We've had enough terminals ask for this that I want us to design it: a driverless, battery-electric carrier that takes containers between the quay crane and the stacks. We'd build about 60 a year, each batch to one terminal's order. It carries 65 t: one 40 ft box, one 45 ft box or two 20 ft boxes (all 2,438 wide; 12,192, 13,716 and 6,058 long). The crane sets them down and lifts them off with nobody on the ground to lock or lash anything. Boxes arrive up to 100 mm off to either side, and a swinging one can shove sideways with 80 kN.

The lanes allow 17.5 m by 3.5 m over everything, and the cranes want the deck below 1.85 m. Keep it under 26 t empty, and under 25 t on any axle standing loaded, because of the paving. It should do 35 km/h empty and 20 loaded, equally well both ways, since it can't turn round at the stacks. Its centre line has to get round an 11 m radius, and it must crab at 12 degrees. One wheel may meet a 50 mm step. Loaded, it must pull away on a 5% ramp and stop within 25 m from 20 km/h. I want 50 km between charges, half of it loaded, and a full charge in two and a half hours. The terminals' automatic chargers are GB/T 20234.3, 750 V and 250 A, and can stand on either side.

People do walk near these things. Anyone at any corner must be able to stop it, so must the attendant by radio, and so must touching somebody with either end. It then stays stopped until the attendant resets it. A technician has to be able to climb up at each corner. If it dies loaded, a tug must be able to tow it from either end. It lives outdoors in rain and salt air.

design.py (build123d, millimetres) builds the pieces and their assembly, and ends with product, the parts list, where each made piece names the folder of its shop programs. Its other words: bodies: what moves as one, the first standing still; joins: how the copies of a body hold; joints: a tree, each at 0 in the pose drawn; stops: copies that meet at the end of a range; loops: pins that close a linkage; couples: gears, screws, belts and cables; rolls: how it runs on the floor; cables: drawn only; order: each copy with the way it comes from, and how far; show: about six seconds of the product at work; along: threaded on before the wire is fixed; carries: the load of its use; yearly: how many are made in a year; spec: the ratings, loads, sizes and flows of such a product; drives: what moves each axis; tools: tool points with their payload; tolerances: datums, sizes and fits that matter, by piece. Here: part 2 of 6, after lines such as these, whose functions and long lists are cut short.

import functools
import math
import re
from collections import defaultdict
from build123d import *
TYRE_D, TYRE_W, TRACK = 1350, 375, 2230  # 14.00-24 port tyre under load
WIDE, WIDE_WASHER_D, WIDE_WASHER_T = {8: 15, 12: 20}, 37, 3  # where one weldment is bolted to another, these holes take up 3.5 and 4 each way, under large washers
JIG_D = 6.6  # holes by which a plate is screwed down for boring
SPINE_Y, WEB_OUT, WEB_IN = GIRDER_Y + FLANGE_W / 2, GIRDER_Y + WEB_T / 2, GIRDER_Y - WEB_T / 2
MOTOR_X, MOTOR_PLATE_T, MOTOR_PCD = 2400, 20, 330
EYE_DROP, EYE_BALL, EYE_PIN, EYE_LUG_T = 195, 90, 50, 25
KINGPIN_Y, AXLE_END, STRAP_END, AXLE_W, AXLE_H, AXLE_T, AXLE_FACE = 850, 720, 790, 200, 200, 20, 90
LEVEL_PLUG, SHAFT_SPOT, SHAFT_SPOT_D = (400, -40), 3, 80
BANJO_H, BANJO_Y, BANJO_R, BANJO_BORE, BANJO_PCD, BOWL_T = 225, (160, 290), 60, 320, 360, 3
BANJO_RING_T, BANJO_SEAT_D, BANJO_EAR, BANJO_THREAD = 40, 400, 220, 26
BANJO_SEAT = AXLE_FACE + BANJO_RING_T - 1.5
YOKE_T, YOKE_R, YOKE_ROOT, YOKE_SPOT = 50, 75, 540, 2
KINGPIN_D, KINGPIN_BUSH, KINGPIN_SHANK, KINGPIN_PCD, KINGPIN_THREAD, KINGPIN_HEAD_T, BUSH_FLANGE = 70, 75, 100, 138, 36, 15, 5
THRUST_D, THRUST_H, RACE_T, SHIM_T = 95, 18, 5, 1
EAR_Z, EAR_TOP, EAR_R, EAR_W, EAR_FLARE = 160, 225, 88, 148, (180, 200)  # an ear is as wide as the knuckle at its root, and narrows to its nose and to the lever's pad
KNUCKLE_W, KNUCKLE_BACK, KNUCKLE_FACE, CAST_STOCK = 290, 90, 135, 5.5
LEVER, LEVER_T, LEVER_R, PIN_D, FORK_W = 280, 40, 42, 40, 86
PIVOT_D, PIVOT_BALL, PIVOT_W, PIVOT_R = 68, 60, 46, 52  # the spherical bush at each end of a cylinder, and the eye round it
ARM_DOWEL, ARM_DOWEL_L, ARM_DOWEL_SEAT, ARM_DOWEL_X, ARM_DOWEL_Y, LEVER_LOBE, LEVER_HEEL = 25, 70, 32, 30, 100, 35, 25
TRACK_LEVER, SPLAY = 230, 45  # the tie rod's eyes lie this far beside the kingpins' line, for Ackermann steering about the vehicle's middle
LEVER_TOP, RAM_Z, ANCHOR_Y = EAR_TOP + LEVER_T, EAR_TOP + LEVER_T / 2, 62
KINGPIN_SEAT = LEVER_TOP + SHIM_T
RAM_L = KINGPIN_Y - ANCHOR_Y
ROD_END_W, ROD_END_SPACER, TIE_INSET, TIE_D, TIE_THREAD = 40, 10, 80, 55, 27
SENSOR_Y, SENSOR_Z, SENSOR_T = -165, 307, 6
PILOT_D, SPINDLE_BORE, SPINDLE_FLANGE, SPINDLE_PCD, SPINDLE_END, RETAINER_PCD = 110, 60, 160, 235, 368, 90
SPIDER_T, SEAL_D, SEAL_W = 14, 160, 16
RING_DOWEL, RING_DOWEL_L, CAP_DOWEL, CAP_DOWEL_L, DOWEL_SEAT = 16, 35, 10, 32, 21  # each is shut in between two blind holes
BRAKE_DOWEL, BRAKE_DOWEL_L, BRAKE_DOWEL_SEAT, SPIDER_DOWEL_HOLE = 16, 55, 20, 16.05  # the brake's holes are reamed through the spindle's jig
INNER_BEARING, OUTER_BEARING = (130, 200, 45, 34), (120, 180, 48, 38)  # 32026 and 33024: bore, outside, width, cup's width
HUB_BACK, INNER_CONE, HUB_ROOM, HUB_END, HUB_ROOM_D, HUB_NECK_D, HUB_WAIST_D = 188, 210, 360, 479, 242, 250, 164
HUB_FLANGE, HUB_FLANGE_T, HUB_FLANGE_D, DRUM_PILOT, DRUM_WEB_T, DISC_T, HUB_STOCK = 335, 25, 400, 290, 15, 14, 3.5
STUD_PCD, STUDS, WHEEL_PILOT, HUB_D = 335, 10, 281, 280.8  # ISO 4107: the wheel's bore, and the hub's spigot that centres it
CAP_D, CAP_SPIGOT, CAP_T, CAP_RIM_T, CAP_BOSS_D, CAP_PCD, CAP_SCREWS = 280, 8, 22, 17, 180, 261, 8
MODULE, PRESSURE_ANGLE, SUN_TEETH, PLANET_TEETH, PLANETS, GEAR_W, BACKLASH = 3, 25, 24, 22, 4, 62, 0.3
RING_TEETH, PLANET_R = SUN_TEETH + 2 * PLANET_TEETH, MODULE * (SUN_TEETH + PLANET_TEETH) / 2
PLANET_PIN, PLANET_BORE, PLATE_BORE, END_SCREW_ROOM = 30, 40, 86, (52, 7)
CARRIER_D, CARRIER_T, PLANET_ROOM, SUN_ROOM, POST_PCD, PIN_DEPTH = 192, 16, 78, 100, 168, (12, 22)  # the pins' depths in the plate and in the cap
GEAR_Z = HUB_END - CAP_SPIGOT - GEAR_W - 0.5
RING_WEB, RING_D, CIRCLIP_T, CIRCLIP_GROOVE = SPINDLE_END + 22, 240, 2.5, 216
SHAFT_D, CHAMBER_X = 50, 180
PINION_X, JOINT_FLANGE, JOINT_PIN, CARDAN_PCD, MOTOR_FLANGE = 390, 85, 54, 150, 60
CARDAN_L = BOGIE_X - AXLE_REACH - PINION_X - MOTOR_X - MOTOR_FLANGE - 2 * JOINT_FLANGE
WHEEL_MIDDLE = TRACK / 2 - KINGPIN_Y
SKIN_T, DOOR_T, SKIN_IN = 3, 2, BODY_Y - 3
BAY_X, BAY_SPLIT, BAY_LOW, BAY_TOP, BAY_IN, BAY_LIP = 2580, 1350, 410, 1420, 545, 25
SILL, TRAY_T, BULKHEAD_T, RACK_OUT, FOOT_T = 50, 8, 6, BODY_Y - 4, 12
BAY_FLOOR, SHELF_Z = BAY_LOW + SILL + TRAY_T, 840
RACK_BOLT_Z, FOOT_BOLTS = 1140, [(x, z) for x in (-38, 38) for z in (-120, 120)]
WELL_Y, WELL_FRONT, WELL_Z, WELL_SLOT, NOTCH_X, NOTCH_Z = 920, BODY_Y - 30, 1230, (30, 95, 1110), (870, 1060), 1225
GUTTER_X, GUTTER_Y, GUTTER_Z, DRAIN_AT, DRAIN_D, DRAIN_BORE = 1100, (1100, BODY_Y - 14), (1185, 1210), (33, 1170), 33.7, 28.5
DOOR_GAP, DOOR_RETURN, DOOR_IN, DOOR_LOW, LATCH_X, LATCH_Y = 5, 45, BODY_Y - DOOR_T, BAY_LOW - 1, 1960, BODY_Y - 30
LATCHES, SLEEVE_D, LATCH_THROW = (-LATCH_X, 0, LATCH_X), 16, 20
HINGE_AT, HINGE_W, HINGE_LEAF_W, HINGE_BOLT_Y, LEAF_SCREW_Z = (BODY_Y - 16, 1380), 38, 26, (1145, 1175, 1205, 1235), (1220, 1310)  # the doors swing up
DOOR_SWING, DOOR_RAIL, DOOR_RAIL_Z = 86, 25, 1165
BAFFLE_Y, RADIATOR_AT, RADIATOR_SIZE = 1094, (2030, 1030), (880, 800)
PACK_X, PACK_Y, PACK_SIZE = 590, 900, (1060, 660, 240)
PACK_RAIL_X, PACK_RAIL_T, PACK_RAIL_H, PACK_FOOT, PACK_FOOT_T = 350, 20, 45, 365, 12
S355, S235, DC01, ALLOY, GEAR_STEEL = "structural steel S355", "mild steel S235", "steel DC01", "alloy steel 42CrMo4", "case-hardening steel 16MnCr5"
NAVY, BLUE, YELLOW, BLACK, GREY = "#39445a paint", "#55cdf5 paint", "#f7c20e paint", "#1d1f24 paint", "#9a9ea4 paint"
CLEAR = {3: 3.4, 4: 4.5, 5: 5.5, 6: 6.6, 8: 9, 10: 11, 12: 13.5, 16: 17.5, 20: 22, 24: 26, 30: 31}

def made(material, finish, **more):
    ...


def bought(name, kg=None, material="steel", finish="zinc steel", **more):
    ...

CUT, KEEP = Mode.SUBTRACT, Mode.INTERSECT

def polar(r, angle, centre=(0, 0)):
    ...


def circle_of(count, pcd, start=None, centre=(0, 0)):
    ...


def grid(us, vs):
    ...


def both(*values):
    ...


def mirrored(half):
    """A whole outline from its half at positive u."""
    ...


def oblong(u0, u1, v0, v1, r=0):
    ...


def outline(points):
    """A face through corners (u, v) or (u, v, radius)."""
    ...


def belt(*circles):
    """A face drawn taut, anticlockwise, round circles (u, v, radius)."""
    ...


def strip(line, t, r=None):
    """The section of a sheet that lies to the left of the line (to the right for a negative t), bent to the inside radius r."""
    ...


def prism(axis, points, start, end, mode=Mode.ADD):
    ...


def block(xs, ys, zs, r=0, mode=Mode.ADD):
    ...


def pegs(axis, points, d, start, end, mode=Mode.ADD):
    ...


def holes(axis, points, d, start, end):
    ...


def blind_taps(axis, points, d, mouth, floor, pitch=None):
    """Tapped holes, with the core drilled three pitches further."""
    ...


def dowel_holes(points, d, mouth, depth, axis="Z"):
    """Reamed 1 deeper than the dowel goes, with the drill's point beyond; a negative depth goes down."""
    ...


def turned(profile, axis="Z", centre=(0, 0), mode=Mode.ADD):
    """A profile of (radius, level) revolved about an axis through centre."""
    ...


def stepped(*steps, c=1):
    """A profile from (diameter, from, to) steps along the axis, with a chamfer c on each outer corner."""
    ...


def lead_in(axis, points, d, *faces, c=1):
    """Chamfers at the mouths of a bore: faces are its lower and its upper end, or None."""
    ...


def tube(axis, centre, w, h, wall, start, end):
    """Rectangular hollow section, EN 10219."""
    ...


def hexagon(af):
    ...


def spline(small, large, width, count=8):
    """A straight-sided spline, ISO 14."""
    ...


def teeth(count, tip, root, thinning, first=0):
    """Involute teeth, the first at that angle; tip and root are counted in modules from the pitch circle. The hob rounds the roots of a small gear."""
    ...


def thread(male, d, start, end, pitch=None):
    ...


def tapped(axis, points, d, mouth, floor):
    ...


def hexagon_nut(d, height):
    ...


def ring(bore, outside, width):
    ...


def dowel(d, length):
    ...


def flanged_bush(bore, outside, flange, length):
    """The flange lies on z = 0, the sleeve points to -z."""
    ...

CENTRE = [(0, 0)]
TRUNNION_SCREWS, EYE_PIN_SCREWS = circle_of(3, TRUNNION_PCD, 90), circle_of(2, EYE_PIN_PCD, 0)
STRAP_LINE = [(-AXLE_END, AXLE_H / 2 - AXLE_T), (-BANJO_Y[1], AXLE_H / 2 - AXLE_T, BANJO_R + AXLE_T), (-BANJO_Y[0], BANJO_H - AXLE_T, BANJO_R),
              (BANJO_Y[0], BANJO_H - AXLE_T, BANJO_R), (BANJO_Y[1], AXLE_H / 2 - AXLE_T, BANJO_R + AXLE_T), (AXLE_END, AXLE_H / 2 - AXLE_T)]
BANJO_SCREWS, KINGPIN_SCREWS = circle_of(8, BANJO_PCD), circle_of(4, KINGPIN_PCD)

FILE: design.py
SPINDLE_SCREWS = [*circle_of(8, SPINDLE_PCD), *circle_of(4, SPINDLE_PCD)]  # three between each two dowels; tightened to 300 N m on bare, degreased faces, they hold the brake by friction
SENSOR_FEET, SENSOR_SCREWS = grid([0], (SENSOR_Y - 50, SENSOR_Y - 90)), grid(both(26), [0])
BANJO_DOWEL, ARM_DOWELS, BRAKE_DOWELS = circle_of(1, BANJO_PCD, 0), grid(both(ARM_DOWEL_X), [ARM_DOWEL_Y]), circle_of(4, SPINDLE_PCD, 0)
YOKE_TOP = AXLE_H / 2 + YOKE_T
THRUST_Z = YOKE_TOP - YOKE_SPOT


def axle_side():
    prism("X", [*STRAP_LINE, *((-p[0], -p[1], *p[2:]) for p in STRAP_LINE)], AXLE_FACE - AXLE_T, AXLE_FACE)


@made(S355, BLACK)
def make_free_axle_side():
    with BuildPart() as side:
        axle_side()
        holes("X", CENTRE, 200, 0, AXLE_FACE)
    return side.part


@made(S355, BLACK)
def make_drive_axle_side():
    with BuildPart() as side:
        axle_side()
        holes("X", CENTRE, BANJO_BORE + 6, 0, AXLE_FACE)
        holes("X", [LEVEL_PLUG], 24, 0, AXLE_FACE)
    return side.part


@made(S355, BLACK)
def make_banjo_ring():  # seat and pilot bore for the differential's carrier; its threads are blind, and two pitches longer than their bolts go in
    top = AXLE_FACE + BANJO_RING_T
    with BuildPart() as seat:
        prism("X", belt((BANJO_EAR, 0, 30), (0, 0, BANJO_SEAT_D / 2 - 1), (-BANJO_EAR, 0, 30), (0, 0, BANJO_SEAT_D / 2 - 1)), AXLE_FACE, top)
        holes("X", CENTRE, BANJO_BORE, AXLE_FACE, top)
        holes("X", CENTRE, BANJO_SEAT_D, BANJO_SEAT, top)
        lead_in("X", CENTRE, BANJO_BORE, None, BANJO_SEAT)
        blind_taps("X", BANJO_SCREWS, 16, BANJO_SEAT, BANJO_SEAT - BANJO_THREAD)
        dowel_holes(BANJO_DOWEL, CAP_DOWEL, BANJO_SEAT, -DOWEL_SEAT, "X")
        holes("X", grid(both(BANJO_EAR), both(14)), JIG_D, AXLE_FACE, top)
    return seat.part


@made(S355, BLACK)
def make_axle_strap():
    with BuildPart() as strap:
        level = STRAP_LINE[0][1]
        prism("X", strip([(-STRAP_END, level), *STRAP_LINE[1:-1], (STRAP_END, level)], AXLE_T), *both(AXLE_W / 2))  # its ends back the yokes
        holes("Z", CENTRE, 24, 0, BANJO_H)  # drain
    return strap.part


@made(S355, BLACK)
def make_axle_end_plate():  # the bush's seat is spot-faced to its distance from the kingpins' bores
    with BuildPart() as plate:
        block(both(AXLE_FACE - 16), both(AXLE_H / 2 - AXLE_T), (-AXLE_T, 0), 3)
        holes("Z", CENTRE, 60, -AXLE_T, 0)
        holes("Z", CENTRE, SHAFT_SPOT_D, -SHAFT_SPOT, 0)
        lead_in("Z", CENTRE, 60, None, -SHAFT_SPOT)
    return plate.part


@made(S355, BLACK)
def make_kingpin_yoke():
    root = YOKE_ROOT - KINGPIN_Y
    with BuildPart() as yoke:
        prism("Z", belt((0, 0, YOKE_R), (20 - YOKE_R, root + 20, 20), (YOKE_R - 20, root + 20, 20)), 0, YOKE_T)
        holes("Z", CENTRE, KINGPIN_BUSH, 0, YOKE_T)
        holes("Z", CENTRE, THRUST_D + 1, YOKE_T - YOKE_SPOT, YOKE_T)  # the thrust bearing's seat
        lead_in("Z", CENTRE, KINGPIN_BUSH, None, YOKE_T - YOKE_SPOT)
        blind_taps("Z", SENSOR_FEET, 8, YOKE_T, YOKE_T - 18)
    return yoke.part


@made(S355, BLACK)
def make_spring_lug():
    high = EYE_DROP - AXLE_H / 2
    with BuildPart() as lug:
        prism("Z", belt((0, 0, 54), (85, high, 0), (-85, high, 0)), 0, EYE_LUG_T)
        holes("Z", CENTRE, EYE_PIN, 0, EYE_LUG_T)
        lead_in("Z", CENTRE, EYE_PIN, None, EYE_LUG_T)
        holes("Z", EYE_PIN_SCREWS, 8, 0, EYE_LUG_T)
    return lug.part


@made(S355, BLACK)
def make_anchor_plate():
    out, tip, eyes = ANCHOR_Y + PIVOT_R, LEVER + PIVOT_R, grid([LEVER], both(ANCHOR_Y))
    with BuildPart() as plate:
        prism("Z", [(-85, -out, 15), (tip, -out, PIVOT_R), (tip, out, PIVOT_R), (-85, out, 15)], 0, LEVER_T)
        holes("Z", eyes, PIVOT_D, 0, LEVER_T)
        lead_in("Z", eyes, PIVOT_D, None, LEVER_T)
        holes("Z", grid((-50, LEVER - 80), both(out - 12)), JIG_D, 0, LEVER_T)
    return plate.part


@bought("wrapped composite kingpin bush 70 x 75 x 45, 70.06 as fitted, greased for life, with lip seal", 0.2, "steel", "bronze")
def make_kingpin_bush():
    with BuildPart() as bush:
        turned(stepped((KINGPIN_BUSH + 0.08, -45, 0), c=0.5))
        holes("Z", CENTRE, KINGPIN_D + 0.06, -45, 0)
        lead_in("Z", CENTRE, KINGPIN_D + 0.06, -45, 0, c=0.5)
    return bush.part


THRUST_BEARING = "sealed roller thrust bearing 81114, 70 x 95 x 18, 250 kN, greased for life"


@bought(THRUST_BEARING, 0.2, "bearing steel 100Cr6", "ground steel")
def make_thrust_washer():  # the housing washer, with the rollers and the seal
    return ring(KINGPIN_D + 2, THRUST_D, THRUST_H - RACE_T - 0.05)


@bought(THRUST_BEARING, 0.13, "bearing steel 100Cr6", "ground steel")
def make_thrust_race():  # the shaft washer
    return ring(KINGPIN_D, THRUST_D, RACE_T)


@bought("flanged bronze bush 50 x 60 x 25 with shaft seal", 0.25, "phosphor bronze", "bronze")
def make_shaft_bush():  # pressing closes it by 0.04, which leaves 0.06 of play
    return flanged_bush(SHAFT_D + 0.1, SPINDLE_BORE + 0.05, 76, 20)


@made("stainless steel 304", "stainless steel")
def make_shaft_shim():  # chosen in steps of 0.05: the inner sets the joint's cross on the steering axis, the outer leaves 0.15 to 0.3 of end float
    return ring(SPINDLE_BORE + 0.5, 76, SHIM_T)


# ---------------------------------------------------------------- knuckle and steering linkage
def knuckle_casting():
    """Drafted 1 degree each way from x = 0, with stock on the faces that are machined."""
    back, face, top, nose, wide = KNUCKLE_BACK - CAST_STOCK, KNUCKLE_FACE + CAST_STOCK, EAR_TOP + CAST_STOCK, -EAR_R - 30, KNUCKLE_W / 2 + 5
    ear = [(face, top), (nose, top), (nose, EAR_Z), (back, EAR_Z, 16)]
    side = [(KNUCKLE_W / 2, EAR_FLARE[0], 20), (EAR_W / 2, EAR_FLARE[1], 8), (EAR_W / 2, 270)]
    with BuildPart() as casting:
        with BuildSketch(Plane.YZ):
            add(outline([*ear, *((y, -z, *r) for y, z, *r in reversed(ear))]))
        extrude(amount=wide, both=True, taper=1)
        prism("Z", belt((0, 0, EAR_R), (wide, back - 20, 0), (wide, 200, 0), (-wide, 200, 0), (-wide, back - 20, 0)), *both(300), KEEP)
        prism("Y", mirrored([*((x, -z, *r) for x, z, *r in reversed(side)), *side]), *both(300), KEEP)
        for s in (1, -1):  # flats beside the kingpin's bore
            prism("Z", [(s * EAR_W / 2, nose), (s * EAR_W / 2, -5, 20), (s * wide, back - 20), (s * wide, nose)], *both(300), CUT)
    return casting.part


@made(ALLOY, BLACK)
def make_knuckle():  # quenched and tempered to 30 HRC, and then ground on every face that fits
    with BuildPart() as knuckle:
        add(knuckle_casting())
        block(both(KNUCKLE_W), (KNUCKLE_FACE, 200), both(300), mode=CUT)
        holes("Y", CENTRE, PILOT_D, 0, KNUCKLE_FACE)
        holes("Y", SPINDLE_SCREWS, 16, 70, KNUCKLE_FACE)
        dowel_holes(BRAKE_DOWELS, BRAKE_DOWEL, KNUCKLE_FACE, -BRAKE_DOWEL_SEAT, "Y")
        for s in (1, -1):
            block(both(KNUCKLE_W), both(200), (s * EAR_TOP, s * 300), mode=CUT)  # the lever's seat
            holes("Z", CENTRE, KINGPIN_SHANK, 0, s * EAR_TOP)
            blind_taps("Z", KINGPIN_SCREWS, 20, s * EAR_TOP, s * (EAR_TOP - KINGPIN_THREAD))
            dowel_holes(ARM_DOWELS, ARM_DOWEL, s * EAR_TOP, -s * ARM_DOWEL_SEAT)
        lead_in("Z", CENTRE, KINGPIN_SHANK, *both(EAR_TOP))
        lead_in("Y", CENTRE, PILOT_D, None, KNUCKLE_FACE)
    return knuckle.part


def lever(eye, r, bore, toe=0):
    """A lever on a knuckle's ear. It is centred on the kingpin's shank, and two dowels in a lobe over the ear's root take its torque,
    so that the ring round the bore is whole: a blocked wheel's 27 kN m shear each dowel by 265 MPa, and the lever bears 315 at the edges of its holes."""
    along, corner = eye[0] - 85, EAR_W / 2 - LEVER_LOBE
    with BuildPart() as arm:
        prism("Z", belt((*eye, r), (corner, ARM_DOWEL_Y, LEVER_LOBE), (-corner, ARM_DOWEL_Y, LEVER_LOBE), (-LEVER_HEEL, 0, EAR_R), (toe, 0, EAR_R)), *both(LEVER_T / 2))
        holes("Z", KINGPIN_SCREWS, CLEAR[20], *both(LEVER_T))
        holes("Z", ARM_DOWELS, ARM_DOWEL, *both(LEVER_T))
        holes("Z", [(-EAR_R - 10, 0), *grid([along], [round(eye[1] * along / eye[0]) + v for v in both(25)])], JIG_D, *both(LEVER_T))
        for points, d in ((CENTRE, KINGPIN_SHANK), ([eye], bore)):
            holes("Z", points, d, *both(LEVER_T))
            lead_in("Z", points, d, *both(LEVER_T / 2))
    return arm.part


@made(S355, BLACK)
def make_steering_arm():  # on the upper ear, for a cylinder
    return lever((LEVER, 0), PIVOT_R, PIVOT_D)


@made(S355, BLACK)
def make_track_arm():  # on the lower ear, for the tie rod: it points outward on the outer axles
    return lever((TRACK_LEVER, SPLAY), LEVER_R, PIN_D, LEVER_HEEL)


@made(S355, BLACK)
def make_inner_track_arm():  # and inward on the inner ones
    return lever((TRACK_LEVER, -SPLAY), LEVER_R, PIN_D)


def other_wheel(angle, splay):
    """The angle of an axle's second knuckle when the first stands at that angle."""
    arm, rest = math.hypot(TRACK_LEVER, splay), math.degrees(math.atan2(splay, TRACK_LEVER))
    x, y = polar(arm, 180 - rest + angle, (0, 2 * KINGPIN_Y))
    far, rod = math.hypot(x, y), 2 * (KINGPIN_Y + splay)
    return math.degrees(math.atan2(y, x) + math.acos((arm ** 2 + far ** 2 - rod ** 2) / (2 * arm * far))) - 180 - rest


@bought("hardened dowel pin 25 m6 x 70, steel, ISO 8734", 0.27, "hardened steel, 60 HRC", "ground steel")
def make_arm_dowel():
    return dowel(ARM_DOWEL, ARM_DOWEL_L)


KINGPIN_SHOULDER, RELIEF_W = THRUST_Z + THRUST_H - KINGPIN_SEAT, 3
KINGPIN_STEPS = [(KINGPIN_D - 0.02, AXLE_H / 2 + 3 - KINGPIN_SEAT, KINGPIN_SHOULDER - RELIEF_W), (KINGPIN_SHANK - 0.03, KINGPIN_SHOULDER, -RELIEF_W)]  # journal and shank, each up to a relief


@made(ALLOY, "blackened steel")
def make_kingpin():  # its shoulder bears on the thrust bearing
    with BuildPart() as pin:
        turned(stepped(*(step for d, start, end in KINGPIN_STEPS for step in ((d, start, end), (d - 0.6, end, end + RELIEF_W))), (2 * EAR_R, 0, KINGPIN_HEAD_T)))
        holes("Z", KINGPIN_SCREWS, CLEAR[20], 0, KINGPIN_HEAD_T)
    return pin.part


@made("stainless steel 304", "stainless steel")
def make_kingpin_shim():  # chosen in steps of 0.05: the lower sets the spindle in line with the axle, the upper leaves 0.05 to 0.15 of end float
    with BuildPart() as shim:
        add(ring(KINGPIN_SHANK + 2, 2 * EAR_R, SHIM_T))
        holes("Z", KINGPIN_SCREWS, CLEAR[20], 0, SHIM_T)
    return shim.part


def tie_rod(splay):
    """It buckles at 290 kN, against 120 with one wheel blocked; half a turn of an eye sets the toe by 0.25 degrees."""
    end = KINGPIN_Y + splay - TIE_INSET
    with BuildPart() as rod:
        pegs("Y", CENTRE, TIE_D, *both(end))
        for s in (1, -1):
            blind_taps("Y", CENTRE, TIE_THREAD, s * end, s * (end - 50), 2)
    return rod.part


def tie_threads(splay):
    return [thread(False, TIE_THREAD, (0, s * (KINGPIN_Y + splay - TIE_INSET), 0), (0, s * (KINGPIN_Y + splay - TIE_INSET - 50), 0), 2) for s in (1, -1)]


@made(S355, BLACK, threads=tie_threads(SPLAY))
def make_tie_rod():
    return tie_rod(SPLAY)


@made(S355, BLACK, threads=tie_threads(-SPLAY))
def make_short_tie_rod():
    return tie_rod(-SPLAY)


PIVOT = "sealed spherical bush 40 x 68, PTFE-lined, inner ring 46 wide, 250 kN"


@bought(PIVOT, 0.4, "bearing steel 100Cr6", "ground steel")
def make_pivot_bush():
    with BuildPart() as bush:
        turned(stepped((PIVOT_D + 0.06, *both(LEVER_T / 2))))
        Sphere(PIVOT_BALL / 2 + 0.03, mode=CUT)
        holes("Z", CENTRE, PIN_D + 12, *both(LEVER_T))
    return bush.part


@bought(PIVOT, 0.35, "bearing steel 100Cr6", "ground steel")
def make_pivot_ball():
    with BuildPart() as ball:
        Sphere(PIVOT_BALL / 2)
        pegs("Z", CENTRE, PIN_D + 8, *both(PIVOT_W / 2))
        block(both(PIVOT_BALL), both(PIVOT_BALL), both(PIVOT_W / 2), mode=KEEP)
        holes("Z", CENTRE, PIN_D, *both(PIVOT_W))
    return ball.part


ROD_END = "sealed tie-rod eye with spherical bearing GEH 40 ES, M27 x 2 stud, 140 kN"


@bought(ROD_END, 1.5, threads=[thread(True, TIE_THREAD, (0, -TIE_INSET - 40, 0), (0, -55, 0), 2)])
def make_rod_end():
    with BuildPart() as eye:
        pegs("Z", CENTRE, 100, -14, 14)
        pegs("Y", CENTRE, TIE_THREAD, -TIE_INSET - 40, -40)
        Sphere(30.03, mode=CUT)
    return eye.part


@bought(ROD_END, 0.35, "bearing steel", "chrome")
def make_rod_end_ball():
    with BuildPart() as ball:
        Sphere(30)
        block(both(40), both(40), both(ROD_END_W / 2), mode=KEEP)
        holes("Z", CENTRE, PIN_D, *both(ROD_END_W))
    return ball.part


@made(ALLOY, "blackened steel")
def make_rod_end_spacer():
    return ring(PIN_D + 0.5, 60, ROD_END_SPACER)


@bought("thin nut M27 x 2", 0.09, threads=[thread(False, TIE_THREAD, (0, 0, 0), (0, 0, 13.5), 2)])
def make_jam_nut():
    return hexagon_nut(TIE_THREAD, 13.5)


def fork(way, throat, neck):
    prism("Z", belt((0, 0, LEVER_R), (-LEVER_R, way * neck, 0), (LEVER_R, way * neck, 0)) if way < 0 else belt((0, 0, LEVER_R), (LEVER_R, neck, 0), (-LEVER_R, neck, 0)), *both(FORK_W / 2))
    block(both(60), (-way * 60, way * throat), both(PIVOT_W / 2 + 0.05), mode=CUT)
    holes("Z", CENTRE, PIN_D, *both(FORK_W))


RAM_BASE, RAM_GLAND, RAM_PISTON, RAM_PORTS = 88, (458, 505), 60, (112, 434)  # the stroke ends at 33 degrees of lock


def cylinder_barrel(bore, rod):
    with BuildPart() as barrel:
        fork(1, 58, 72)
        turned(stepped((bore + 18, 64, RAM_GLAND[1]), c=4), "Y")
        for y in RAM_PORTS:
            pegs("X", [(y, 0)], 34, 0, bore / 2 + 24)
        holes("Y", CENTRE, bore, RAM_BASE, RAM_GLAND[0])
        holes("Y", CENTRE, rod + 0.1, *RAM_GLAND)
    return barrel.part


def cylinder_rod(bore, rod):
    piston = (RAM_BASE + RAM_GLAND[0] - RAM_PISTON) / 2 - RAM_L
    with BuildPart() as ram:
        fork(-1, 114, 130)
        pegs("Y", CENTRE, rod, piston, -130)
        pegs("Y", CENTRE, bore - 0.1, piston, piston + RAM_PISTON)
    return ram.part


POWER_CYLINDER = "hydraulic cylinder 100/56 x 310, fork ends for 40 mm pins, 180 bar, with magnetostrictive position sensor"
CENTRING_CYLINDER = "hydraulic centring cylinder 80/45 x 310, fork ends for 40 mm pins, 120 bar"


@bought(POWER_CYLINDER, 19, finish=BLACK)
def make_power_barrel():
    return cylinder_barrel(100, 56)


@bought(POWER_CYLINDER, 14, finish="chrome")
def make_power_rod():
    return cylinder_rod(100, 56)


@bought(CENTRING_CYLINDER, 14, finish=BLACK)
def make_centring_barrel():
    return cylinder_barrel(80, 45)


@bought(CENTRING_CYLINDER, 10, finish="chrome")
def make_centring_rod():
    return cylinder_rod(80, 45)


@bought("hardened fitted bolt 40 x 84, M24 thread", 1.15, threads=[thread(True, 24, (0, 0, 2 - FORK_W), (0, 0, -FORK_W - 36))])
def make_fitted_bolt():
    with BuildPart() as pin:
        turned(stepped((24, -FORK_W - 36, 2 - FORK_W), (PIN_D - 0.06, 2 - FORK_W, 0)))
        prism("Z", hexagon(50), 0, 12)
    return pin.part


@bought("flange nut M24, prevailing torque", 0.17, threads=[thread(False, 24, (0, 0, 0), (0, 0, 24))])
def make_flange_nut():
    with BuildPart() as nut:
        pegs("Z", CENTRE, 54, 0, 5)
        prism("Z", hexagon(36), 5, 24)
        holes("Z", CENTRE, 24, 0, 24)
    return nut.part


@made(S235, BLACK)
def make_angle_bracket():
    with BuildPart() as bracket:
        prism("X", strip([(SENSOR_Y - 110, YOKE_TOP), (SENSOR_Y, YOKE_TOP), (SENSOR_Y, SENSOR_Z), (35, SENSOR_Z)], SENSOR_T), -36, 36)
        holes("Z", SENSOR_FEET, CLEAR[8], YOKE_TOP, YOKE_TOP + SENSOR_T)
        holes("Z", CENTRE, 30, SENSOR_Z, SENSOR_Z + SENSOR_T)
        holes("Z", SENSOR_SCREWS, 6, SENSOR_Z, SENSOR_Z + SENSOR_T)
    return bracket.part


@bought("magnetic angle sensor, two channels, CAN, 24 V, IP69K", 0.12, "PBT-GF30", "black plastic")
def make_angle_sensor():
    with BuildPart() as sensor:
        prism("Z", belt((-26, 0, 9), (0, -4, 16), (26, 0, 9), (0, 4, 16)), 0, 6)
        turned(stepped((28, -20, 0), (36, 0, 22)))
        holes("Z", SENSOR_SCREWS, CLEAR[6], 0, 6)
    return sensor.part


@bought("MAGNET 20x6")
def make_angle_magnet():
    with BuildPart() as magnet:
        pegs("Z", CENTRE, 20, 0, 6)
    return magnet.part


# ---------------------------------------------------------------- wheel end
RETAINER_SCREWS, CAP_HOLES, STUD_HOLES = circle_of(6, RETAINER_PCD), circle_of(CAP_SCREWS, CAP_PCD), circle_of(STUDS, STUD_PCD)
RING_DOWELS, CAP_DOWELS = circle_of(6, RETAINER_PCD, 0), circle_of(4, CAP_PCD, 0)  # they carry 9 and 12 kN m, with 33 and 23 kN each
POST_SCREWS, POST_DOWELS = circle_of(PLANETS, POST_PCD, 39), circle_of(PLANETS, POST_PCD, 53.5)
PILOT_END, SPINDLE_FACE, CARRIER_Z = KNUCKLE_FACE - 12, SPINDLE_END - SHIM_T, GEAR_Z - 0.5
PLANET_SPOTS = circle_of(PLANETS, 2 * PLANET_R, 0)
INNER_CUP, OUTER_CUP = INNER_CONE + INNER_BEARING[2], SPINDLE_END - OUTER_BEARING[2]
CUP_SEATS = INNER_BEARING[1] - 0.08, OUTER_BEARING[1] - 0.08  # P7
CONE_SEATS = INNER_BEARING[0] - 0.06, OUTER_BEARING[0] - 0.06  # the cones stand still, and slide on by hand
DISC_Z, CAP_RIM, CAP_FACE = HUB_FLANGE + HUB_FLANGE_T, HUB_END + CAP_RIM_T, HUB_END + CAP_T
PLATE_OIL_WAYS, RING_OIL_WAYS = circle_of(4, 112), circle_of(6, 172)


@made(ALLOY, "oiled steel")
def make_spindle():
    with BuildPart() as spindle:
        turned(stepped((PILOT_D - 0.05, PILOT_END, KNUCKLE_FACE), (280, KNUCKLE_FACE, SPINDLE_FLANGE), (SEAL_D, SPINDLE_FLANGE, INNER_CONE),
                       (CONE_SEATS[0], INNER_CONE, INNER_CUP + 5), (CONE_SEATS[1], INNER_CUP + 5, SPINDLE_FACE)))
        holes("Z", CENTRE, SPINDLE_BORE, 0, SPINDLE_END)
        lead_in("Z", CENTRE, SPINDLE_BORE, PILOT_END, SPINDLE_FACE)
        holes("Z", SPINDLE_SCREWS, CLEAR[16], KNUCKLE_FACE, SPINDLE_FLANGE)
        holes("Z", BRAKE_DOWELS, BRAKE_DOWEL + 0.05, KNUCKLE_FACE, SPINDLE_FLANGE)
        blind_taps("Z", RETAINER_SCREWS, 12, SPINDLE_FACE, SPINDLE_FACE - 24)
        dowel_holes(RING_DOWELS, RING_DOWEL, SPINDLE_FACE, -DOWEL_SEAT)
    return spindle.part


@made("stainless steel 304", "stainless steel")
def make_bearing_shim():  # its thickness is chosen in steps of 0.05, for 0.05 to 0.15 of end float in the hub's bearings
    with BuildPart() as shim:
        add(ring(SPINDLE_BORE + 2, OUTER_BEARING[0] - 2, SHIM_T))
        holes("Z", [*RETAINER_SCREWS, *RING_DOWELS], RING_DOWEL + 1, 0, SHIM_T)
    return shim.part


@bought("hardened dowel pin 16 m6 x 35, steel, ISO 8734", 0.055, "hardened steel, 60 HRC", "ground steel")
def make_ring_dowel():
    return dowel(RING_DOWEL, RING_DOWEL_L)


@bought("hardened dowel pin 16 m6 x 55, steel, ISO 8734", 0.087, "hardened steel, 60 HRC", "ground steel")
def make_brake_dowel():  # four key the spindle to the knuckle; their ends locate the brake, and carry its torque if its bolts should slip
    return dowel(BRAKE_DOWEL, BRAKE_DOWEL_L)


@bought("hardened dowel pin 10 m6 x 32, steel, ISO 8734", 0.02, "hardened steel, 60 HRC", "ground steel")
def make_cap_dowel():
    return dowel(CAP_DOWEL, CAP_DOWEL_L)


def bearing_cup(outside, cup):
    """Its back lies on z = 0."""
    with BuildPart() as piece:
        turned([(outside / 2 - 14, 0), (outside / 2 - 2, 0), (outside / 2, 2), (outside / 2, cup), (outside / 2 - 5, cup)])
    return piece.part


def bearing_cone(bore, outside, width, cup):
    """The inner ring, and the cone that its rollers sweep."""
    with BuildPart() as piece:
        turned([(bore / 2, 0), (bore / 2 + 7, 0), (bore / 2 + 7, 2), (outside / 2 - 14.05 + 18 / cup, 2), (outside / 2 - 5.05, cup), (bore / 2 + 15, cup + 3), (bore / 2 + 15, width), (bore / 2 + 2, width), (bore / 2, width - 2)])
    return piece.part


@bought("taper roller bearing 32026, 130 x 200 x 45", 1.7, "bearing steel 100Cr6", "ground steel")
def make_inner_cup():
    return bearing_cup(*INNER_BEARING[1::2])


@bought("taper roller bearing 32026, 130 x 200 x 45", 3.3, "bearing steel 100Cr6", "ground steel")
def make_inner_cone():
    return bearing_cone(*INNER_BEARING)


@bought("taper roller bearing 33024, 120 x 180 x 48", 1.4, "bearing steel 100Cr6", "ground steel")
def make_outer_cup():
    return bearing_cup(*OUTER_BEARING[1::2])


@bought("taper roller bearing 33024, 120 x 180 x 48", 2.8, "bearing steel 100Cr6", "ground steel")
def make_outer_cone():
    return bearing_cone(*OUTER_BEARING)


@bought("cassette shaft seal 160 x 200 x 16 with speed-sensor ring", 0.5, "rubber NBR", "black rubber")
def make_hub_seal():
    with BuildPart() as seal:
        turned([(SEAL_D / 2, 4), (SEAL_D / 2 + 5, 0), (INNER_BEARING[1] / 2, 0), (INNER_BEARING[1] / 2, SEAL_W), (SEAL_D / 2 + 5, SEAL_W), (SEAL_D / 2, SEAL_W - 4)])
    return seal.part


def hub_casting():
    """The outside, drafted 1 degree each way from the flange's back, with stock on the faces that are machined."""
    back, parting, front, end = HUB_BACK - HUB_STOCK, HUB_FLANGE - HUB_STOCK, DISC_Z + HUB_STOCK, HUB_END + HUB_STOCK
    shoulder, draft = HUB_FLANGE - DRUM_WEB_T, math.tan(math.radians(1))
    drafted = lambda r, start, end: [(r, start), (r + draft * abs(end - start), end)]
    neck, pilot, barrel = drafted(HUB_NECK_D / 2, back, shoulder - 30), drafted(DRUM_PILOT / 2 + HUB_STOCK, shoulder, parting), drafted(HUB_D / 2 + HUB_STOCK, end, front)
    with BuildPart() as casting:
        turned([(0, back), neck[0], (*neck[1], 30), pilot[0], (*pilot[1], 4), *drafted(HUB_FLANGE_D / 2 + HUB_STOCK, front, parting)[::-1], (*barrel[1], 4), barrel[0], (0, end)])
    return casting.part


def hub_bores(stock):
    """As (diameter, from, to): the inner cup's seat, the waist, the outer cup's seat and the gears' room."""
    inner, outer = CUP_SEATS
    return [(inner - 2 * stock, HUB_BACK - stock, INNER_CUP - stock), (HUB_WAIST_D, INNER_CUP - stock, OUTER_CUP + stock),
            (outer - 2 * stock, OUTER_CUP + stock, HUB_ROOM + stock), (HUB_ROOM_D - 2 * stock, HUB_ROOM + stock, HUB_END + stock)]


@made("ductile iron", BLACK)
def make_hub():  # one casting with its flange: a side force of 0.6 bends the flange's root by 170 MPa, and loads the outer bearing to two thirds of its static rating
    inner, outer = CUP_SEATS
    with BuildPart() as hub:
        add(hub_casting())
        turned(stepped((DRUM_PILOT, HUB_BACK, HUB_FLANGE), (HUB_FLANGE_D, HUB_FLANGE, DISC_Z), (HUB_D, DISC_Z, HUB_END), c=0), mode=KEEP)
        turned([(HUB_D / 2 - 1, HUB_END), (HUB_D / 2, HUB_END - 1), (HUB_D / 2, HUB_END)], mode=CUT)  # leads the wheel on
        turned(stepped(*hub_bores(0), c=0), mode=CUT)
        lead_in("Z", CENTRE, inner, HUB_BACK)
        lead_in("Z", CENTRE, HUB_ROOM_D, None, HUB_END)
        lead_in("Z", CENTRE, outer, None, HUB_ROOM)
        holes("Z", STUD_HOLES, 22, HUB_FLANGE, DISC_Z)
        blind_taps("Z", CAP_HOLES, 10, HUB_END, HUB_END - 20)
        dowel_holes(CAP_DOWELS, CAP_DOWEL, HUB_END, -DOWEL_SEAT)
    return hub.part

def hub_cap():
    spigot = HUB_END - CAP_SPIGOT
    turned(stepped((HUB_ROOM_D - 0.08, spigot, HUB_END), (CAP_D, HUB_END, CAP_RIM), (CAP_BOSS_D, CAP_RIM, CAP_FACE), c=1))
    turned(oblong(HUB_ROOM_D / 2 - 2.5, HUB_ROOM_D / 2, spigot + 2.5, spigot + 6.5), mode=CUT)  # groove for the O-ring
    holes("Z", CAP_HOLES, CLEAR[10], HUB_END, CAP_FACE)
    holes("Z", circle_of(4, CAP_PCD, 45), 8, HUB_END, CAP_FACE)  # for jacking screws
    holes("Z", CENTRE, 24, spigot, CAP_FACE)


@made("steel C45", BLACK)
def make_hub_cap():
    with BuildPart() as cap:
        hub_cap()
    return cap.part


def carrier_blank():
    with BuildPart() as blank:
        hub_cap()
        turned([(0, CARRIER_Z), (CARRIER_D / 2 - 1, CARRIER_Z), (CARRIER_D / 2, CARRIER_Z + 1), (CARRIER_D / 2, HUB_END), (0, HUB_END)])
        holes("Z", CENTRE, 24, CARRIER_Z, HUB_END)
    return blank.part


@made(ALLOY, BLACK)
def make_planet_carrier():  # four posts between the planets hold the plate that carries the pins' inner ends
    floor = HUB_END - CAP_SPIGOT
    with BuildPart() as cap:
        add(carrier_blank())
        holes("Z", PLANET_SPOTS, PLANET_ROOM, CARRIER_Z, floor)
        holes("Z", CENTRE, SUN_ROOM, CARRIER_Z, floor)
        holes("Z", CENTRE, END_SCREW_ROOM[0], floor, floor + END_SCREW_ROOM[1])
        holes("Z", PLANET_SPOTS, PLANET_PIN, floor, floor + PIN_DEPTH[1])
        blind_taps("Z", POST_SCREWS, 10, CARRIER_Z, CARRIER_Z + 28)
        dowel_holes(POST_DOWELS, CAP_DOWEL, CARRIER_Z, DOWEL_SEAT)
        dowel_holes(CAP_DOWELS, CAP_DOWEL + 0.05, HUB_END, CAP_DOWEL_L - DOWEL_SEAT)
    return cap.part


POST_SCREW_Z, RING_SCREW_Z = CARRIER_Z - CARRIER_T + 10.5, RING_WEB - 12.5  # the heads are sunk


@made(ALLOY, "oiled steel")
def make_carrier_plate():
    back = CARRIER_Z - CARRIER_T
    with BuildPart() as plate:
        turned(stepped((CARRIER_D, back, CARRIER_Z)))
        holes("Z", CENTRE, PLATE_BORE, back, CARRIER_Z)
        holes("Z", PLANET_SPOTS, PLANET_PIN, CARRIER_Z - PIN_DEPTH[0], CARRIER_Z)
        holes("Z", PLATE_OIL_WAYS, JIG_D, back, CARRIER_Z)
        holes("Z", POST_SCREWS, CLEAR[10], back, CARRIER_Z)
        holes("Z", POST_SCREWS, 18, back, POST_SCREW_Z)
        dowel_holes(POST_DOWELS, CAP_DOWEL + 0.05, CARRIER_Z, DOWEL_SEAT - CAP_DOWEL_L)
    return plate.part


@bought("ORING 237x3")
def make_cap_seal():
    with BuildPart() as seal:
        Torus(120, 1.5)
    return seal.part


@bought("oil plug DIN 908 M24 x 1.5 with seal", 0.06, finish="blackened steel", threads=[thread(True, 24, (0, 0, 0), (0, 0, -14), 1.5)])
def make_oil_plug():
    with BuildPart() as plug:
        turned(stepped((24, -14, 0), (32, 0, 4)))
        prism("Z", hexagon(12), -5, 4, CUT)
    return plug.part


@made(S355, "oiled steel")
def make_bearing_retainer():
    with BuildPart() as retainer:
        turned(stepped((146, SPINDLE_END, RING_WEB)))
        holes("Z", RETAINER_SCREWS, CLEAR[12], SPINDLE_END, RING_WEB)
    return retainer.part


RING_SPAN, RING_ADDENDUM, SUN_SPLINE = (HUB_ROOM + 2, GEAR_Z + GEAR_W - 2), 0.8, (36.4, 42.5, 7.25)
CIRCLIP_Z = SPINDLE_END - CIRCLIP_T - 0.05, RING_WEB + 0.05
PIN_RACE, PIN_SEAT = (PLANET_PIN - 0.04, -PIN_DEPTH[0], GEAR_W - 1), (PLANET_PIN + 0.05, GEAR_W + 1, GEAR_W + 0.5 + PIN_DEPTH[1])


def ring_gear_blank():
    with BuildPart() as blank:
        turned(stepped((RING_D, *RING_SPAN)))
        holes("Z", CENTRE, MODULE * (RING_TEETH - 2 * RING_ADDENDUM) - 0.2, *RING_SPAN)
        for z in CIRCLIP_Z:
            holes("Z", CENTRE, CIRCLIP_GROOVE, z - 0.05, z + CIRCLIP_T + 0.05)
    return blank.part


def ring_gear_gaps():
    return teeth(RING_TEETH, 1.25, RING_ADDENDUM, -BACKLASH / 2)


@made(ALLOY, "oiled steel")
def make_ring_gear():  # an open ring with hardened teeth and a rim of 14; it floats on its carrier's teeth between two circlips
    with BuildPart() as gear:
        add(ring_gear_blank())
        prism("Z", ring_gear_gaps(), *RING_SPAN, CUT)
    return gear.part


def ring_carrier_blank():
    with BuildPart() as blank:
        turned(oblong(28, MODULE * (RING_TEETH + 2) / 2, SPINDLE_END, RING_WEB))
    return blank.part


@made(ALLOY, "oiled steel")
def make_ring_carrier():  # it also retains the outer bearing
    with BuildPart() as carrier:
        add(ring_carrier_blank())
        prism("Z", teeth(RING_TEETH, 1, 1.25, 0), SPINDLE_END, RING_WEB, KEEP)
        holes("Z", RETAINER_SCREWS, CLEAR[12], SPINDLE_END, RING_WEB)
        holes("Z", RETAINER_SCREWS, 20, RING_SCREW_Z, RING_WEB)
        holes("Z", RING_OIL_WAYS, JIG_D, SPINDLE_END, RING_WEB)
        dowel_holes(RING_DOWELS, RING_DOWEL + 0.05, SPINDLE_END, RING_DOWEL_L - DOWEL_SEAT - SHIM_T)
    return carrier.part


@bought("bore circlip of flat wire 7 x 2.5, for a groove 216 x 2.6", 0.08, "spring steel", "blackened steel", flexible=True)
def make_ring_circlip():
    with BuildPart() as clip:
        add(ring(CIRCLIP_GROOVE - 14, CIRCLIP_GROOVE - 0.1, CIRCLIP_T))
        block(both(32), (-CIRCLIP_GROOVE, 0), (0, CIRCLIP_T), mode=CUT)
    return clip.part


@made(GEAR_STEEL, "oiled steel")
def make_sun_gear():  # its flanks bear 1020 MPa at the rated torque and 1340 at the peak, on a rim of 3.7 modules
    with BuildPart() as gear:
        prism("Z", teeth(SUN_TEETH, 1, 1.25, BACKLASH / 2, 180 / SUN_TEETH), 0, GEAR_W)
        prism("Z", spline(*SUN_SPLINE), 0, GEAR_W, CUT)
    return gear.part


@made(GEAR_STEEL, "oiled steel")
def make_planet_gear():  # its ground bore is the needles' outer race
    with BuildPart() as gear:
        prism("Z", teeth(PLANET_TEETH, 1, 1.25, BACKLASH / 2), 0, GEAR_W)
        holes("Z", CENTRE, PLANET_BORE, 0, GEAR_W)
        lead_in("Z", CENTRE, PLANET_BORE, 0, GEAR_W, c=0.5)
    return gear.part


@made(GEAR_STEEL, "ground steel")
def make_planet_pin():  # pressed into the carrier and shut in by its plate: 48 kN at the motor's peak bend it by 210 MPa
    with BuildPart() as pin:
        turned(stepped(PIN_RACE, (PLANET_PIN - 0.6, PIN_RACE[2], PIN_SEAT[1]), PIN_SEAT, c=0.5))  # a relief between race and seat
    return pin.part


@bought("full-complement needle set 30 x 40 x 62: two rows of 21 rollers 5 x 29.8, DIN 5402, between three hardened washers, C 105 kN", 0.21, "bearing steel 100Cr6", "ground steel")
def make_planet_bearing():  # 28 kN at the rated torque and 48 at the peak: L10 is 115,000 and 19,000 km
    return ring(PIN_RACE[0], PLANET_BORE - 0.04, GEAR_W)


@bought("shaft-end screw M12 x 20 with 48 mm flat head and locking patch", 0.1, finish="blackened steel", threads=[thread(True, 12, (0, 0, 0), (0, 0, -20))])
def make_end_screw():
    with BuildPart() as screw:
        turned(stepped((12, -20, 0), (48, 0, 6), c=0))
        prism("Z", hexagon(8), 1, 6, CUT)
    return screw.part


BRAKE_FACE = SPINDLE_FLANGE + SPIDER_T


@bought("air wedge brake 410 x 120 with wheel-speed sensor and four reamed dowel holes 16.05 x 11, 20 kN m", 34, finish=BLACK, threads=[thread(False, 48, (CHAMBER_X, 0, SPINDLE_FLANGE), (CHAMBER_X, 0, SPINDLE_FLANGE + 30), 1.5)])
def make_brake():
    with BuildPart() as brake:
        turned([(190, BRAKE_FACE + 8), (204.3, BRAKE_FACE + 8), (204.3, 300), (190, 300), (190, 245), (150, 245), (150, 235), (190, 235)])  # two lined shoes
        block(both(220), both(45), (BRAKE_FACE, 300), mode=CUT)
        for s in (1, -1):  # expander and anchor
            block((s * 152, s * 194), both(52), (BRAKE_FACE, 265), 8)
        turned(oblong(SEAL_D / 2 + 0.5, 224, SPINDLE_FLANGE, BRAKE_FACE))
        holes("Z", SPINDLE_SCREWS, CLEAR[16], SPINDLE_FLANGE, BRAKE_FACE)
        holes("Z", BRAKE_DOWELS, SPIDER_DOWEL_HOLE, SPINDLE_FLANGE, BRAKE_FACE - 3)
        holes("Z", [(CHAMBER_X, 0)], 48, SPINDLE_FLANGE, SPINDLE_FLANGE + 30)
    return brake.part


@bought("spring brake chamber type 12/16 for wedge brakes, 8 bar", 5.5, finish=BLACK, threads=[thread(True, 48, (0, 0, SPINDLE_FLANGE), (0, 0, SPINDLE_FLANGE + 25), 1.5)])
def make_brake_chamber():
    with BuildPart() as chamber:
        turned([(0, -45), (48, -45), (62, -31), (62, 15), (68, 15), (68, 30), (62, 30), (62, 68), (52, 78), (28, 78), (28, SPINDLE_FLANGE), (24, SPINDLE_FLANGE), (24, SPINDLE_FLANGE + 25), (0, SPINDLE_FLANGE + 25)])
    return chamber.part


@bought("brake drum 410 x 120, ten holes on 335", 36, "cast iron", BLACK)
def make_brake_drum():
    web = HUB_FLANGE - DRUM_WEB_T
    with BuildPart() as drum:
        turned([(DRUM_PILOT / 2 + 0.2, web), (200, web), (205, web - 5), (205, BRAKE_FACE + 3), (230, BRAKE_FACE + 3), (230, BRAKE_FACE + 25), (222, BRAKE_FACE + 33), (222, HUB_FLANGE - 10), (212, HUB_FLANGE), (DRUM_PILOT / 2 + 0.2, HUB_FLANGE)])
        holes("Z", STUD_HOLES, 22.5, web, HUB_FLANGE)
    return drum.part


STUD_GRIP = DRUM_WEB_T + HUB_FLANGE_T


@bought("wheel stud M22 x 1.5 x 95, knurled, class 10.9", 0.33, finish="blackened steel", threads=[thread(True, 22, (0, 0, -STUD_GRIP - 5), (0, 0, -95), 1.5)])
def make_wheel_stud():
    with BuildPart() as stud:
        turned(stepped((22, -95, -STUD_GRIP), (22.06, -STUD_GRIP, 0), (33, 0, 7), c=0))
    return stud.part


@bought("wheel nut M22 x 1.5 with captive washer", 0.17, finish="blackened steel", threads=[thread(False, 22, (0, 0, 0), (0, 0, 30), 1.5)])
def make_wheel_nut():
    with BuildPart() as nut:
        pegs("Z", CENTRE, 46, 0, 8)
        prism("Z", hexagon(32), 8, 30)
        holes("Z", CENTRE, 22, 0, 30)
    return nut.part


WHEEL = "wheel: radial port tyre 14.00R24, 14.9 t at 25 km/h as a load wheel, on a three-piece rim 10.00-24 with ten holes on 335"
BEAD_R, BEAD_HALF, RIM_R = 305, 127, 362


@bought(WHEEL, 92, finish="#22262e paint")
def make_rim():
    inner, outer = WHEEL_MIDDLE - BEAD_HALF, WHEEL_MIDDLE + BEAD_HALF
    with BuildPart() as rim:
        turned([(BEAD_R, inner), (RIM_R - 12, inner), (RIM_R, inner - 22), (RIM_R - 10, inner - 26), (RIM_R - 20, inner - 10), (BEAD_R - 10, inner - 10), (BEAD_R - 10, outer - 20),
                (BEAD_R - 24, outer - 5), (BEAD_R - 24, outer + 22), (BEAD_R - 4, outer + 22), (BEAD_R - 4, outer + 30), (BEAD_R + 14, outer + 30), (BEAD_R + 14, outer + 14),
                (RIM_R - 22, outer + 14), (RIM_R - 11, outer + 31), (RIM_R + 1, outer + 27), (RIM_R - 12, outer), (BEAD_R, outer)])  # base, lock ring and side ring
        turned([(WHEEL_PILOT / 2, DISC_Z), (215, DISC_Z), (BEAD_R - 8, DISC_Z - 28), (BEAD_R - 8, DISC_Z - 28 + DISC_T), (217, DISC_Z + DISC_T), (WHEEL_PILOT / 2, DISC_Z + DISC_T)])
        holes("Z", STUD_HOLES, 26, DISC_Z, outer)
        holes("Z", circle_of(2, 500, 40), 45, 300, outer - 15)  # hand holes
        pegs("Y", [(0, DISC_Z + 8)], 14, BEAD_R - 48, BEAD_R - 8)  # the valve's elbow and stem
        pegs("Z", [(0, BEAD_R - 41)], 9, DISC_Z + 8, outer + 25)
    return rim.part


@bought(WHEEL, 175, "rubber NR", "#26262a rubber")
def make_tyre():
    r, half, lugs = TYRE_D / 2, TYRE_W / 2, 36
    side = [(BEAD_R, BEAD_HALF - 30), (BEAD_R, BEAD_HALF), (RIM_R - 12, BEAD_HALF), (RIM_R + 6, BEAD_HALF + 28), (490, half + 8, 300), (r - 12, half - 18, 36), (r, 70)]
    lining = [(r - 62, half - 80), (r - 90, half - 48), (490, half - 27), (RIM_R + 10, BEAD_HALF - 20)]
    both_sides = lambda line: [*line, *((p[0], -p[1], *p[2:]) for p in reversed(line))]
    with BuildPart() as tyre:
        turned([*both_sides(side), *((p[0], -p[1], *p[2:]) for p in reversed(lining)), *lining])
        for z in both(58):
            turned(oblong(r - 20, r + 5, z - 8, z + 8), mode=CUT)
        with BuildPart(mode=Mode.PRIVATE) as groove:
            prism("Y", [(r - 20, 60), (r + 5, 60), (r + 5, half + 5), (r - 85, half + 5), (r - 30, half - 40)], -11, 11)
        with Locations(*(Rot(0, 0, 360 * (k + 0.5 * s) / lugs) * Rot(180 * s, 0, 0) for k in range(lugs) for s in (0, 1))):
            add(groove.part, mode=CUT)
        with PolarLocations(r, lugs, 90 / lugs):
            Box(30, 12, 110, rotation=(20, 0, 0), mode=CUT)
    return tyre.part


# ---------------------------------------------------------------- drive line
def joint_yoke(way, pins):
    """Half of a universal joint about the origin; its shaft leaves along z (way 1 or -1), and its pins lie along "X" or "Y"."""
    prism(pins, belt((0, 0, 21), (-21, -78, 0), (21, -78, 0)) if way < 0 else belt((0, 0, 21), (21, 78, 0), (-21, 78, 0)), -64, 64)
    prism(pins, oblong(-30, 30, *sorted((-way * 30, way * 56))), -46, 46, CUT)
    holes(pins, CENTRE, 28, -64, 64)


def joint_cross():
    with BuildPart() as cross:
        for axis in "XY":
            turned(stepped((27.94, -62, -45.9), (32, -45.9, 45.9), (27.94, 45.9, 62), c=0), axis)
        block(both(22), both(22), both(18))
    return cross.part


HALF_SHAFT = "steer-axle half shaft with universal joint, 35 degrees, 3.5 kN m"
BUSH_SEAT = AXLE_END + AXLE_T - SHAFT_SPOT - KINGPIN_Y
SHAFT_SEAT = BUSH_SEAT + SHIM_T + BUSH_FLANGE


@bought(HALF_SHAFT, 14, "forged steel", "blackened steel")
def make_inner_shaft():
    with BuildPart() as shaft:
        joint_yoke(-1, "Y")
        turned(stepped((SHAFT_D, 75 - KINGPIN_Y, SHAFT_SEAT), (70, SHAFT_SEAT, -76), c=0))
        prism("Z", spline(42, 48, 8), 20 - KINGPIN_Y, 75 - KINGPIN_Y)
    return shaft.part


@bought(HALF_SHAFT, 0.9, "case-hardened steel", "ground steel")
def make_shaft_cross():
    return joint_cross()


@bought(HALF_SHAFT, 7, "forged steel", "blackened steel", threads=tapped("Z", CENTRE, 12, GEAR_Z + GEAR_W, GEAR_Z + GEAR_W - 24))
def make_stub_shaft():
    seat, end = PILOT_END - SHIM_T - BUSH_FLANGE, GEAR_Z + GEAR_W
    with BuildPart() as shaft:
        joint_yoke(1, "X")
        turned(stepped((70, 76, seat), (SHAFT_D, seat, GEAR_Z), c=0))
        prism("Z", spline(36, 42, 7), GEAR_Z, end)
        holes("Z", CENTRE, 12, end - 24, end)
    return shaft.part


FINAL_DRIVE = "differential carrier with spiral bevel gearbox 40:7, 7 kN m, with breather"
CARDAN_SCREWS = circle_of(4, CARDAN_PCD)


@bought(FINAL_DRIVE, 52, "ductile iron", BLACK)
def make_differential_carrier():
    seat, back, spigot = -BANJO_SEAT, -BANJO_SEAT - 20, BANJO_BORE / 2 - 0.05
    with BuildPart() as carrier:
        turned([(0, -PINION_X + 30), (70, -PINION_X + 30), (78, -220), (150, back - 12), (158, back), (198, back), (198, seat), (spigot, seat), (spigot, seat + 12), (0, seat + 12)], "X")
        turned([(0, -190), (70, -190), (140, back + 2), (148, seat + 12), (0, seat + 12)], "X", mode=CUT)
        for s in (1, -1):  # bearing pedestals
            prism("Y", belt((0, 0, 62), (back - 5, 62, 0), (back - 5, -62, 0)), s * 92, s * 128)
        holes("Y", CENTRE, 80.06, -130, 130)
        holes("X", CENTRE, 55.06, -PINION_X, -150)
        holes("X", BANJO_SCREWS, CLEAR[16], back, seat)
        holes("X", [(-y, z) for y, z in BANJO_DOWEL], CAP_DOWEL + 0.05, seat - 16, seat)
    return carrier.part


@bought(FINAL_DRIVE, 24, "case-hardened steel", "oiled steel")
def make_crown_wheel():
    with BuildPart() as wheel:
        turned([(0, -128), (40, -128), (40, -91.8), (68, -91.8), (68, 22), (85, 22), (85, 16.5), (128, 24.5), (124, 52), (68, 52), (68, 91.8), (40, 91.8), (40, 128), (0, 128)], "Y")
        holes("Y", CENTRE, 54, -128, 128)
        holes("Y", CENTRE, 90.06, -70, -20)
        pegs("Y", CENTRE, 60, 20, 70)
        prism("Y", spline(42.2, 48.2, 8.1), 18, 76, CUT)
    return wheel.part


@bought(FINAL_DRIVE, 1.6, "case-hardened steel", "oiled steel")
def make_side_gear():
    with BuildPart() as gear:
        pegs("Y", CENTRE, 90, -69.9, -20.1)
        prism("Y", spline(42.2, 48.2, 8.1), -70, -20, CUT)
    return gear.part


@bought(FINAL_DRIVE, 7, "case-hardened steel", "oiled steel", threads=tapped("X", CARDAN_SCREWS, 12, -PINION_X, -PINION_X + 20))
def make_bevel_pinion():
    with BuildPart() as pinion:
        turned([(0, -PINION_X), (90, -PINION_X), (90, -PINION_X + 20), (40, -PINION_X + 20), (40, -PINION_X + 29.9), (27.5, -PINION_X + 29.9), (27.5, -189.9), (36, -189.9), (36, -170), (23.5, -150), (23.5, -128), (15.5, -85), (0, -85)], "X")
        holes("X", CARDAN_SCREWS, 12, -PINION_X, -PINION_X + 20)
    return pinion.part


@made(DC01, BLACK)
def make_axle_bowl():
    with BuildPart() as bowl:
        turned(strip([(198, 0), (150, 0), (135, 65, 40), (0, 65)], -BOWL_T, 9))
        holes("Z", BANJO_SCREWS, CLEAR[16], 0, BOWL_T)
    return bowl.part


CARDAN = "cardan shaft 590 with slip spline, flanges 180, 3 kN m"


@bought(CARDAN, 3.6, "forged steel", BLACK)
def make_cardan_flange():
    with BuildPart() as flange:
        joint_yoke(-1, "Y")
        pegs("Z", CENTRE, 180, -JOINT_FLANGE, 12 - JOINT_FLANGE)
        holes("Z", CARDAN_SCREWS, CLEAR[12], -JOINT_FLANGE, 12 - JOINT_FLANGE)
    return flange.part


@bought(CARDAN, 0.9, "case-hardened steel", "ground steel")
def make_cardan_cross():
    return joint_cross()


@bought(CARDAN, 7, "forged steel", BLACK)
def make_cardan_tube():
    with BuildPart() as shaft:
        joint_yoke(1, "X")
        pegs("Z", CENTRE, 90, 76, CARDAN_L - 140)
        prism("Z", spline(52.1, 60.1, 10.1), CARDAN_L - 300, CARDAN_L, CUT)
    return shaft.part


@bought(CARDAN, 5, "forged steel", BLACK)
def make_cardan_slip():
    with BuildPart() as shaft:
        joint_yoke(1, "X")
        pegs("Z", CENTRE, 80, 76, 110)
        prism("Z", spline(52, 60, 10), 110, 270)
    return shaft.part


MOTOR = "permanent-magnet traction motor for 450 to 750 V, 150 kW, 700 N m rated, 1200 N m peak, 3500 rpm, liquid-cooled, with resolver and thermal protector"
MOTOR_SCREWS, MOTOR_L = circle_of(6, MOTOR_PCD), 460


@bought(MOTOR, 128, "aluminium A356", "aluminium", threads=tapped("X", MOTOR_SCREWS, 16, 0, -30))
def make_motor_stator():
    with BuildPart() as motor:
        turned(stepped((180, -MOTOR_L - 35, -MOTOR_L), (400, -MOTOR_L, -MOTOR_L + 40), (380, -MOTOR_L + 40, -45), (400, -45, 0), (250, 0, 8), c=3), "X")
        block((-400, -200), both(110), (150, 270), 12)  # terminal box
        for x in (-110, -340):  # coolant stubs
            pegs("Y", [(x, 0)], 25, 150, 230)
        holes("X", CENTRE, 242, -MOTOR_L + 49.9, -49.9)
        holes("X", CENTRE, 70.06, -MOTOR_L, 8)
        holes("X", MOTOR_SCREWS, 16, -30, 0)
    return motor.part


@bought(MOTOR, 62, "electrical steel", "oiled steel", threads=tapped("X", CARDAN_SCREWS, 12, MOTOR_FLANGE, MOTOR_FLANGE - 20))
def make_motor_rotor():
    with BuildPart() as rotor:
        turned(stepped((70, -MOTOR_L + 5, -MOTOR_L + 50), (90, -MOTOR_L + 50, -MOTOR_L + 70), (240, -MOTOR_L + 70, -70), (90, -70, -50), (70, -50, MOTOR_FLANGE - 20), (180, MOTOR_FLANGE - 20, MOTOR_FLANGE), c=0), "X")
        holes("X", CARDAN_SCREWS, 12, MOTOR_FLANGE - 20, MOTOR_FLANGE)
    return rotor.part

# ---------------------------------------------------------------- side bays
def moved_to(points, at):
    return [(at[0] + u, at[1] + v, *r) for u, v, *r in points]


BULKHEAD_PORTS = [(PACK_Y, 665), (PACK_Y, 1037), (640, 1280)]
HINGE_BOLTS = grid(HINGE_BOLT_Y, HINGE_AT[1:])


def bulkhead(top):
    prism("X", [(BAY_IN, BAY_FLOOR), (RACK_OUT, BAY_FLOOR), *top, (WEB_OUT + FOOT_T, BAY_TOP - SKIN_T), (WEB_OUT + FOOT_T, 900), (BAY_IN, 860)], *both(BULKHEAD_T / 2))


@made(S235, BLUE)
def make_end_bulkhead():
    with BuildPart() as plate:
        bulkhead([(RACK_OUT, BAY_TOP - 12), (RACK_OUT - 9, BAY_TOP - SKIN_T)])
        holes("X", HINGE_BOLTS, 8, *both(BULKHEAD_T))
    return plate.part


@made(S235, BLUE)
def make_inner_bulkhead():
    with BuildPart() as plate:
        bulkhead([(RACK_OUT, BAY_TOP - 12), (RACK_OUT - 9, BAY_TOP - SKIN_T)])
        holes("X", HINGE_BOLTS, 8, *both(BULKHEAD_T))
        holes("X", BULKHEAD_PORTS, 200, *both(BULKHEAD_T))
    return plate.part


@made(S235, BLUE)
def make_middle_bulkhead():
    with BuildPart() as plate:
        bulkhead([(RACK_OUT, DOOR_RAIL_Z - 40), (LATCH_Y - 5, DOOR_RAIL_Z - 40), (LATCH_Y - 5, GUTTER_Z[0]), (GUTTER_Y[0] - 5, GUTTER_Z[0]), (GUTTER_Y[0] - 5, NOTCH_Z - 10), (WELL_Y - 12, NOTCH_Z - 10), (WELL_Y - 12, BAY_TOP - SKIN_T)])
        holes("X", BULKHEAD_PORTS[2:], 200, *both(BULKHEAD_T))
    return plate.part


@made(S355, BLUE)
def make_bracket_foot():
    with BuildPart() as foot:
        prism("Y", oblong(-60, 60, -142, 142, 10), 0, FOOT_T)
        holes("Y", FOOT_BOLTS, WIDE[12], 0, FOOT_T)
    return foot.part


@made(S235, BLUE)
def make_sill():
    with BuildPart() as sill:
        tube("X", (0, BAY_LOW + SILL / 2), SILL, SILL, 4, *both(BAY_X + BULKHEAD_T))
        holes("Z", grid(LATCHES, [0]), SLEEVE_D + 0.2, BAY_LOW, BAY_LOW + SILL)
    return sill.part


@made(S235, BLUE)
def make_sill_sleeve():  # takes a door's latch pin
    return ring(10, SLEEVE_D, SILL)


PACK_SCREWS = grid(both(PACK_RAIL_X), both(PACK_FOOT - 17))
AIR_WINDOWS = [((1385, 1745), BAFFLE_Y + 11), ((1775, 2285), 1155), ((2315, 2555), BAFFLE_Y + 11)]  # with the louvres, 0.17 m2 for the cooler's 0.75 m3/s
EXHAUSTS = [((1385, 1745), 1080), ((2315, 2555), 1080)]  # warm air leaves downward: 0.28 m2 behind the cooler's baffle
CHILLER_INTAKE = ((-1500, -1385), 1220)  # the chiller draws its air through this opening and the louvres
CHILLER_OUTLET = (100, 220)  # half sizes of the window in its base and in the floor, by which its warm air leaves
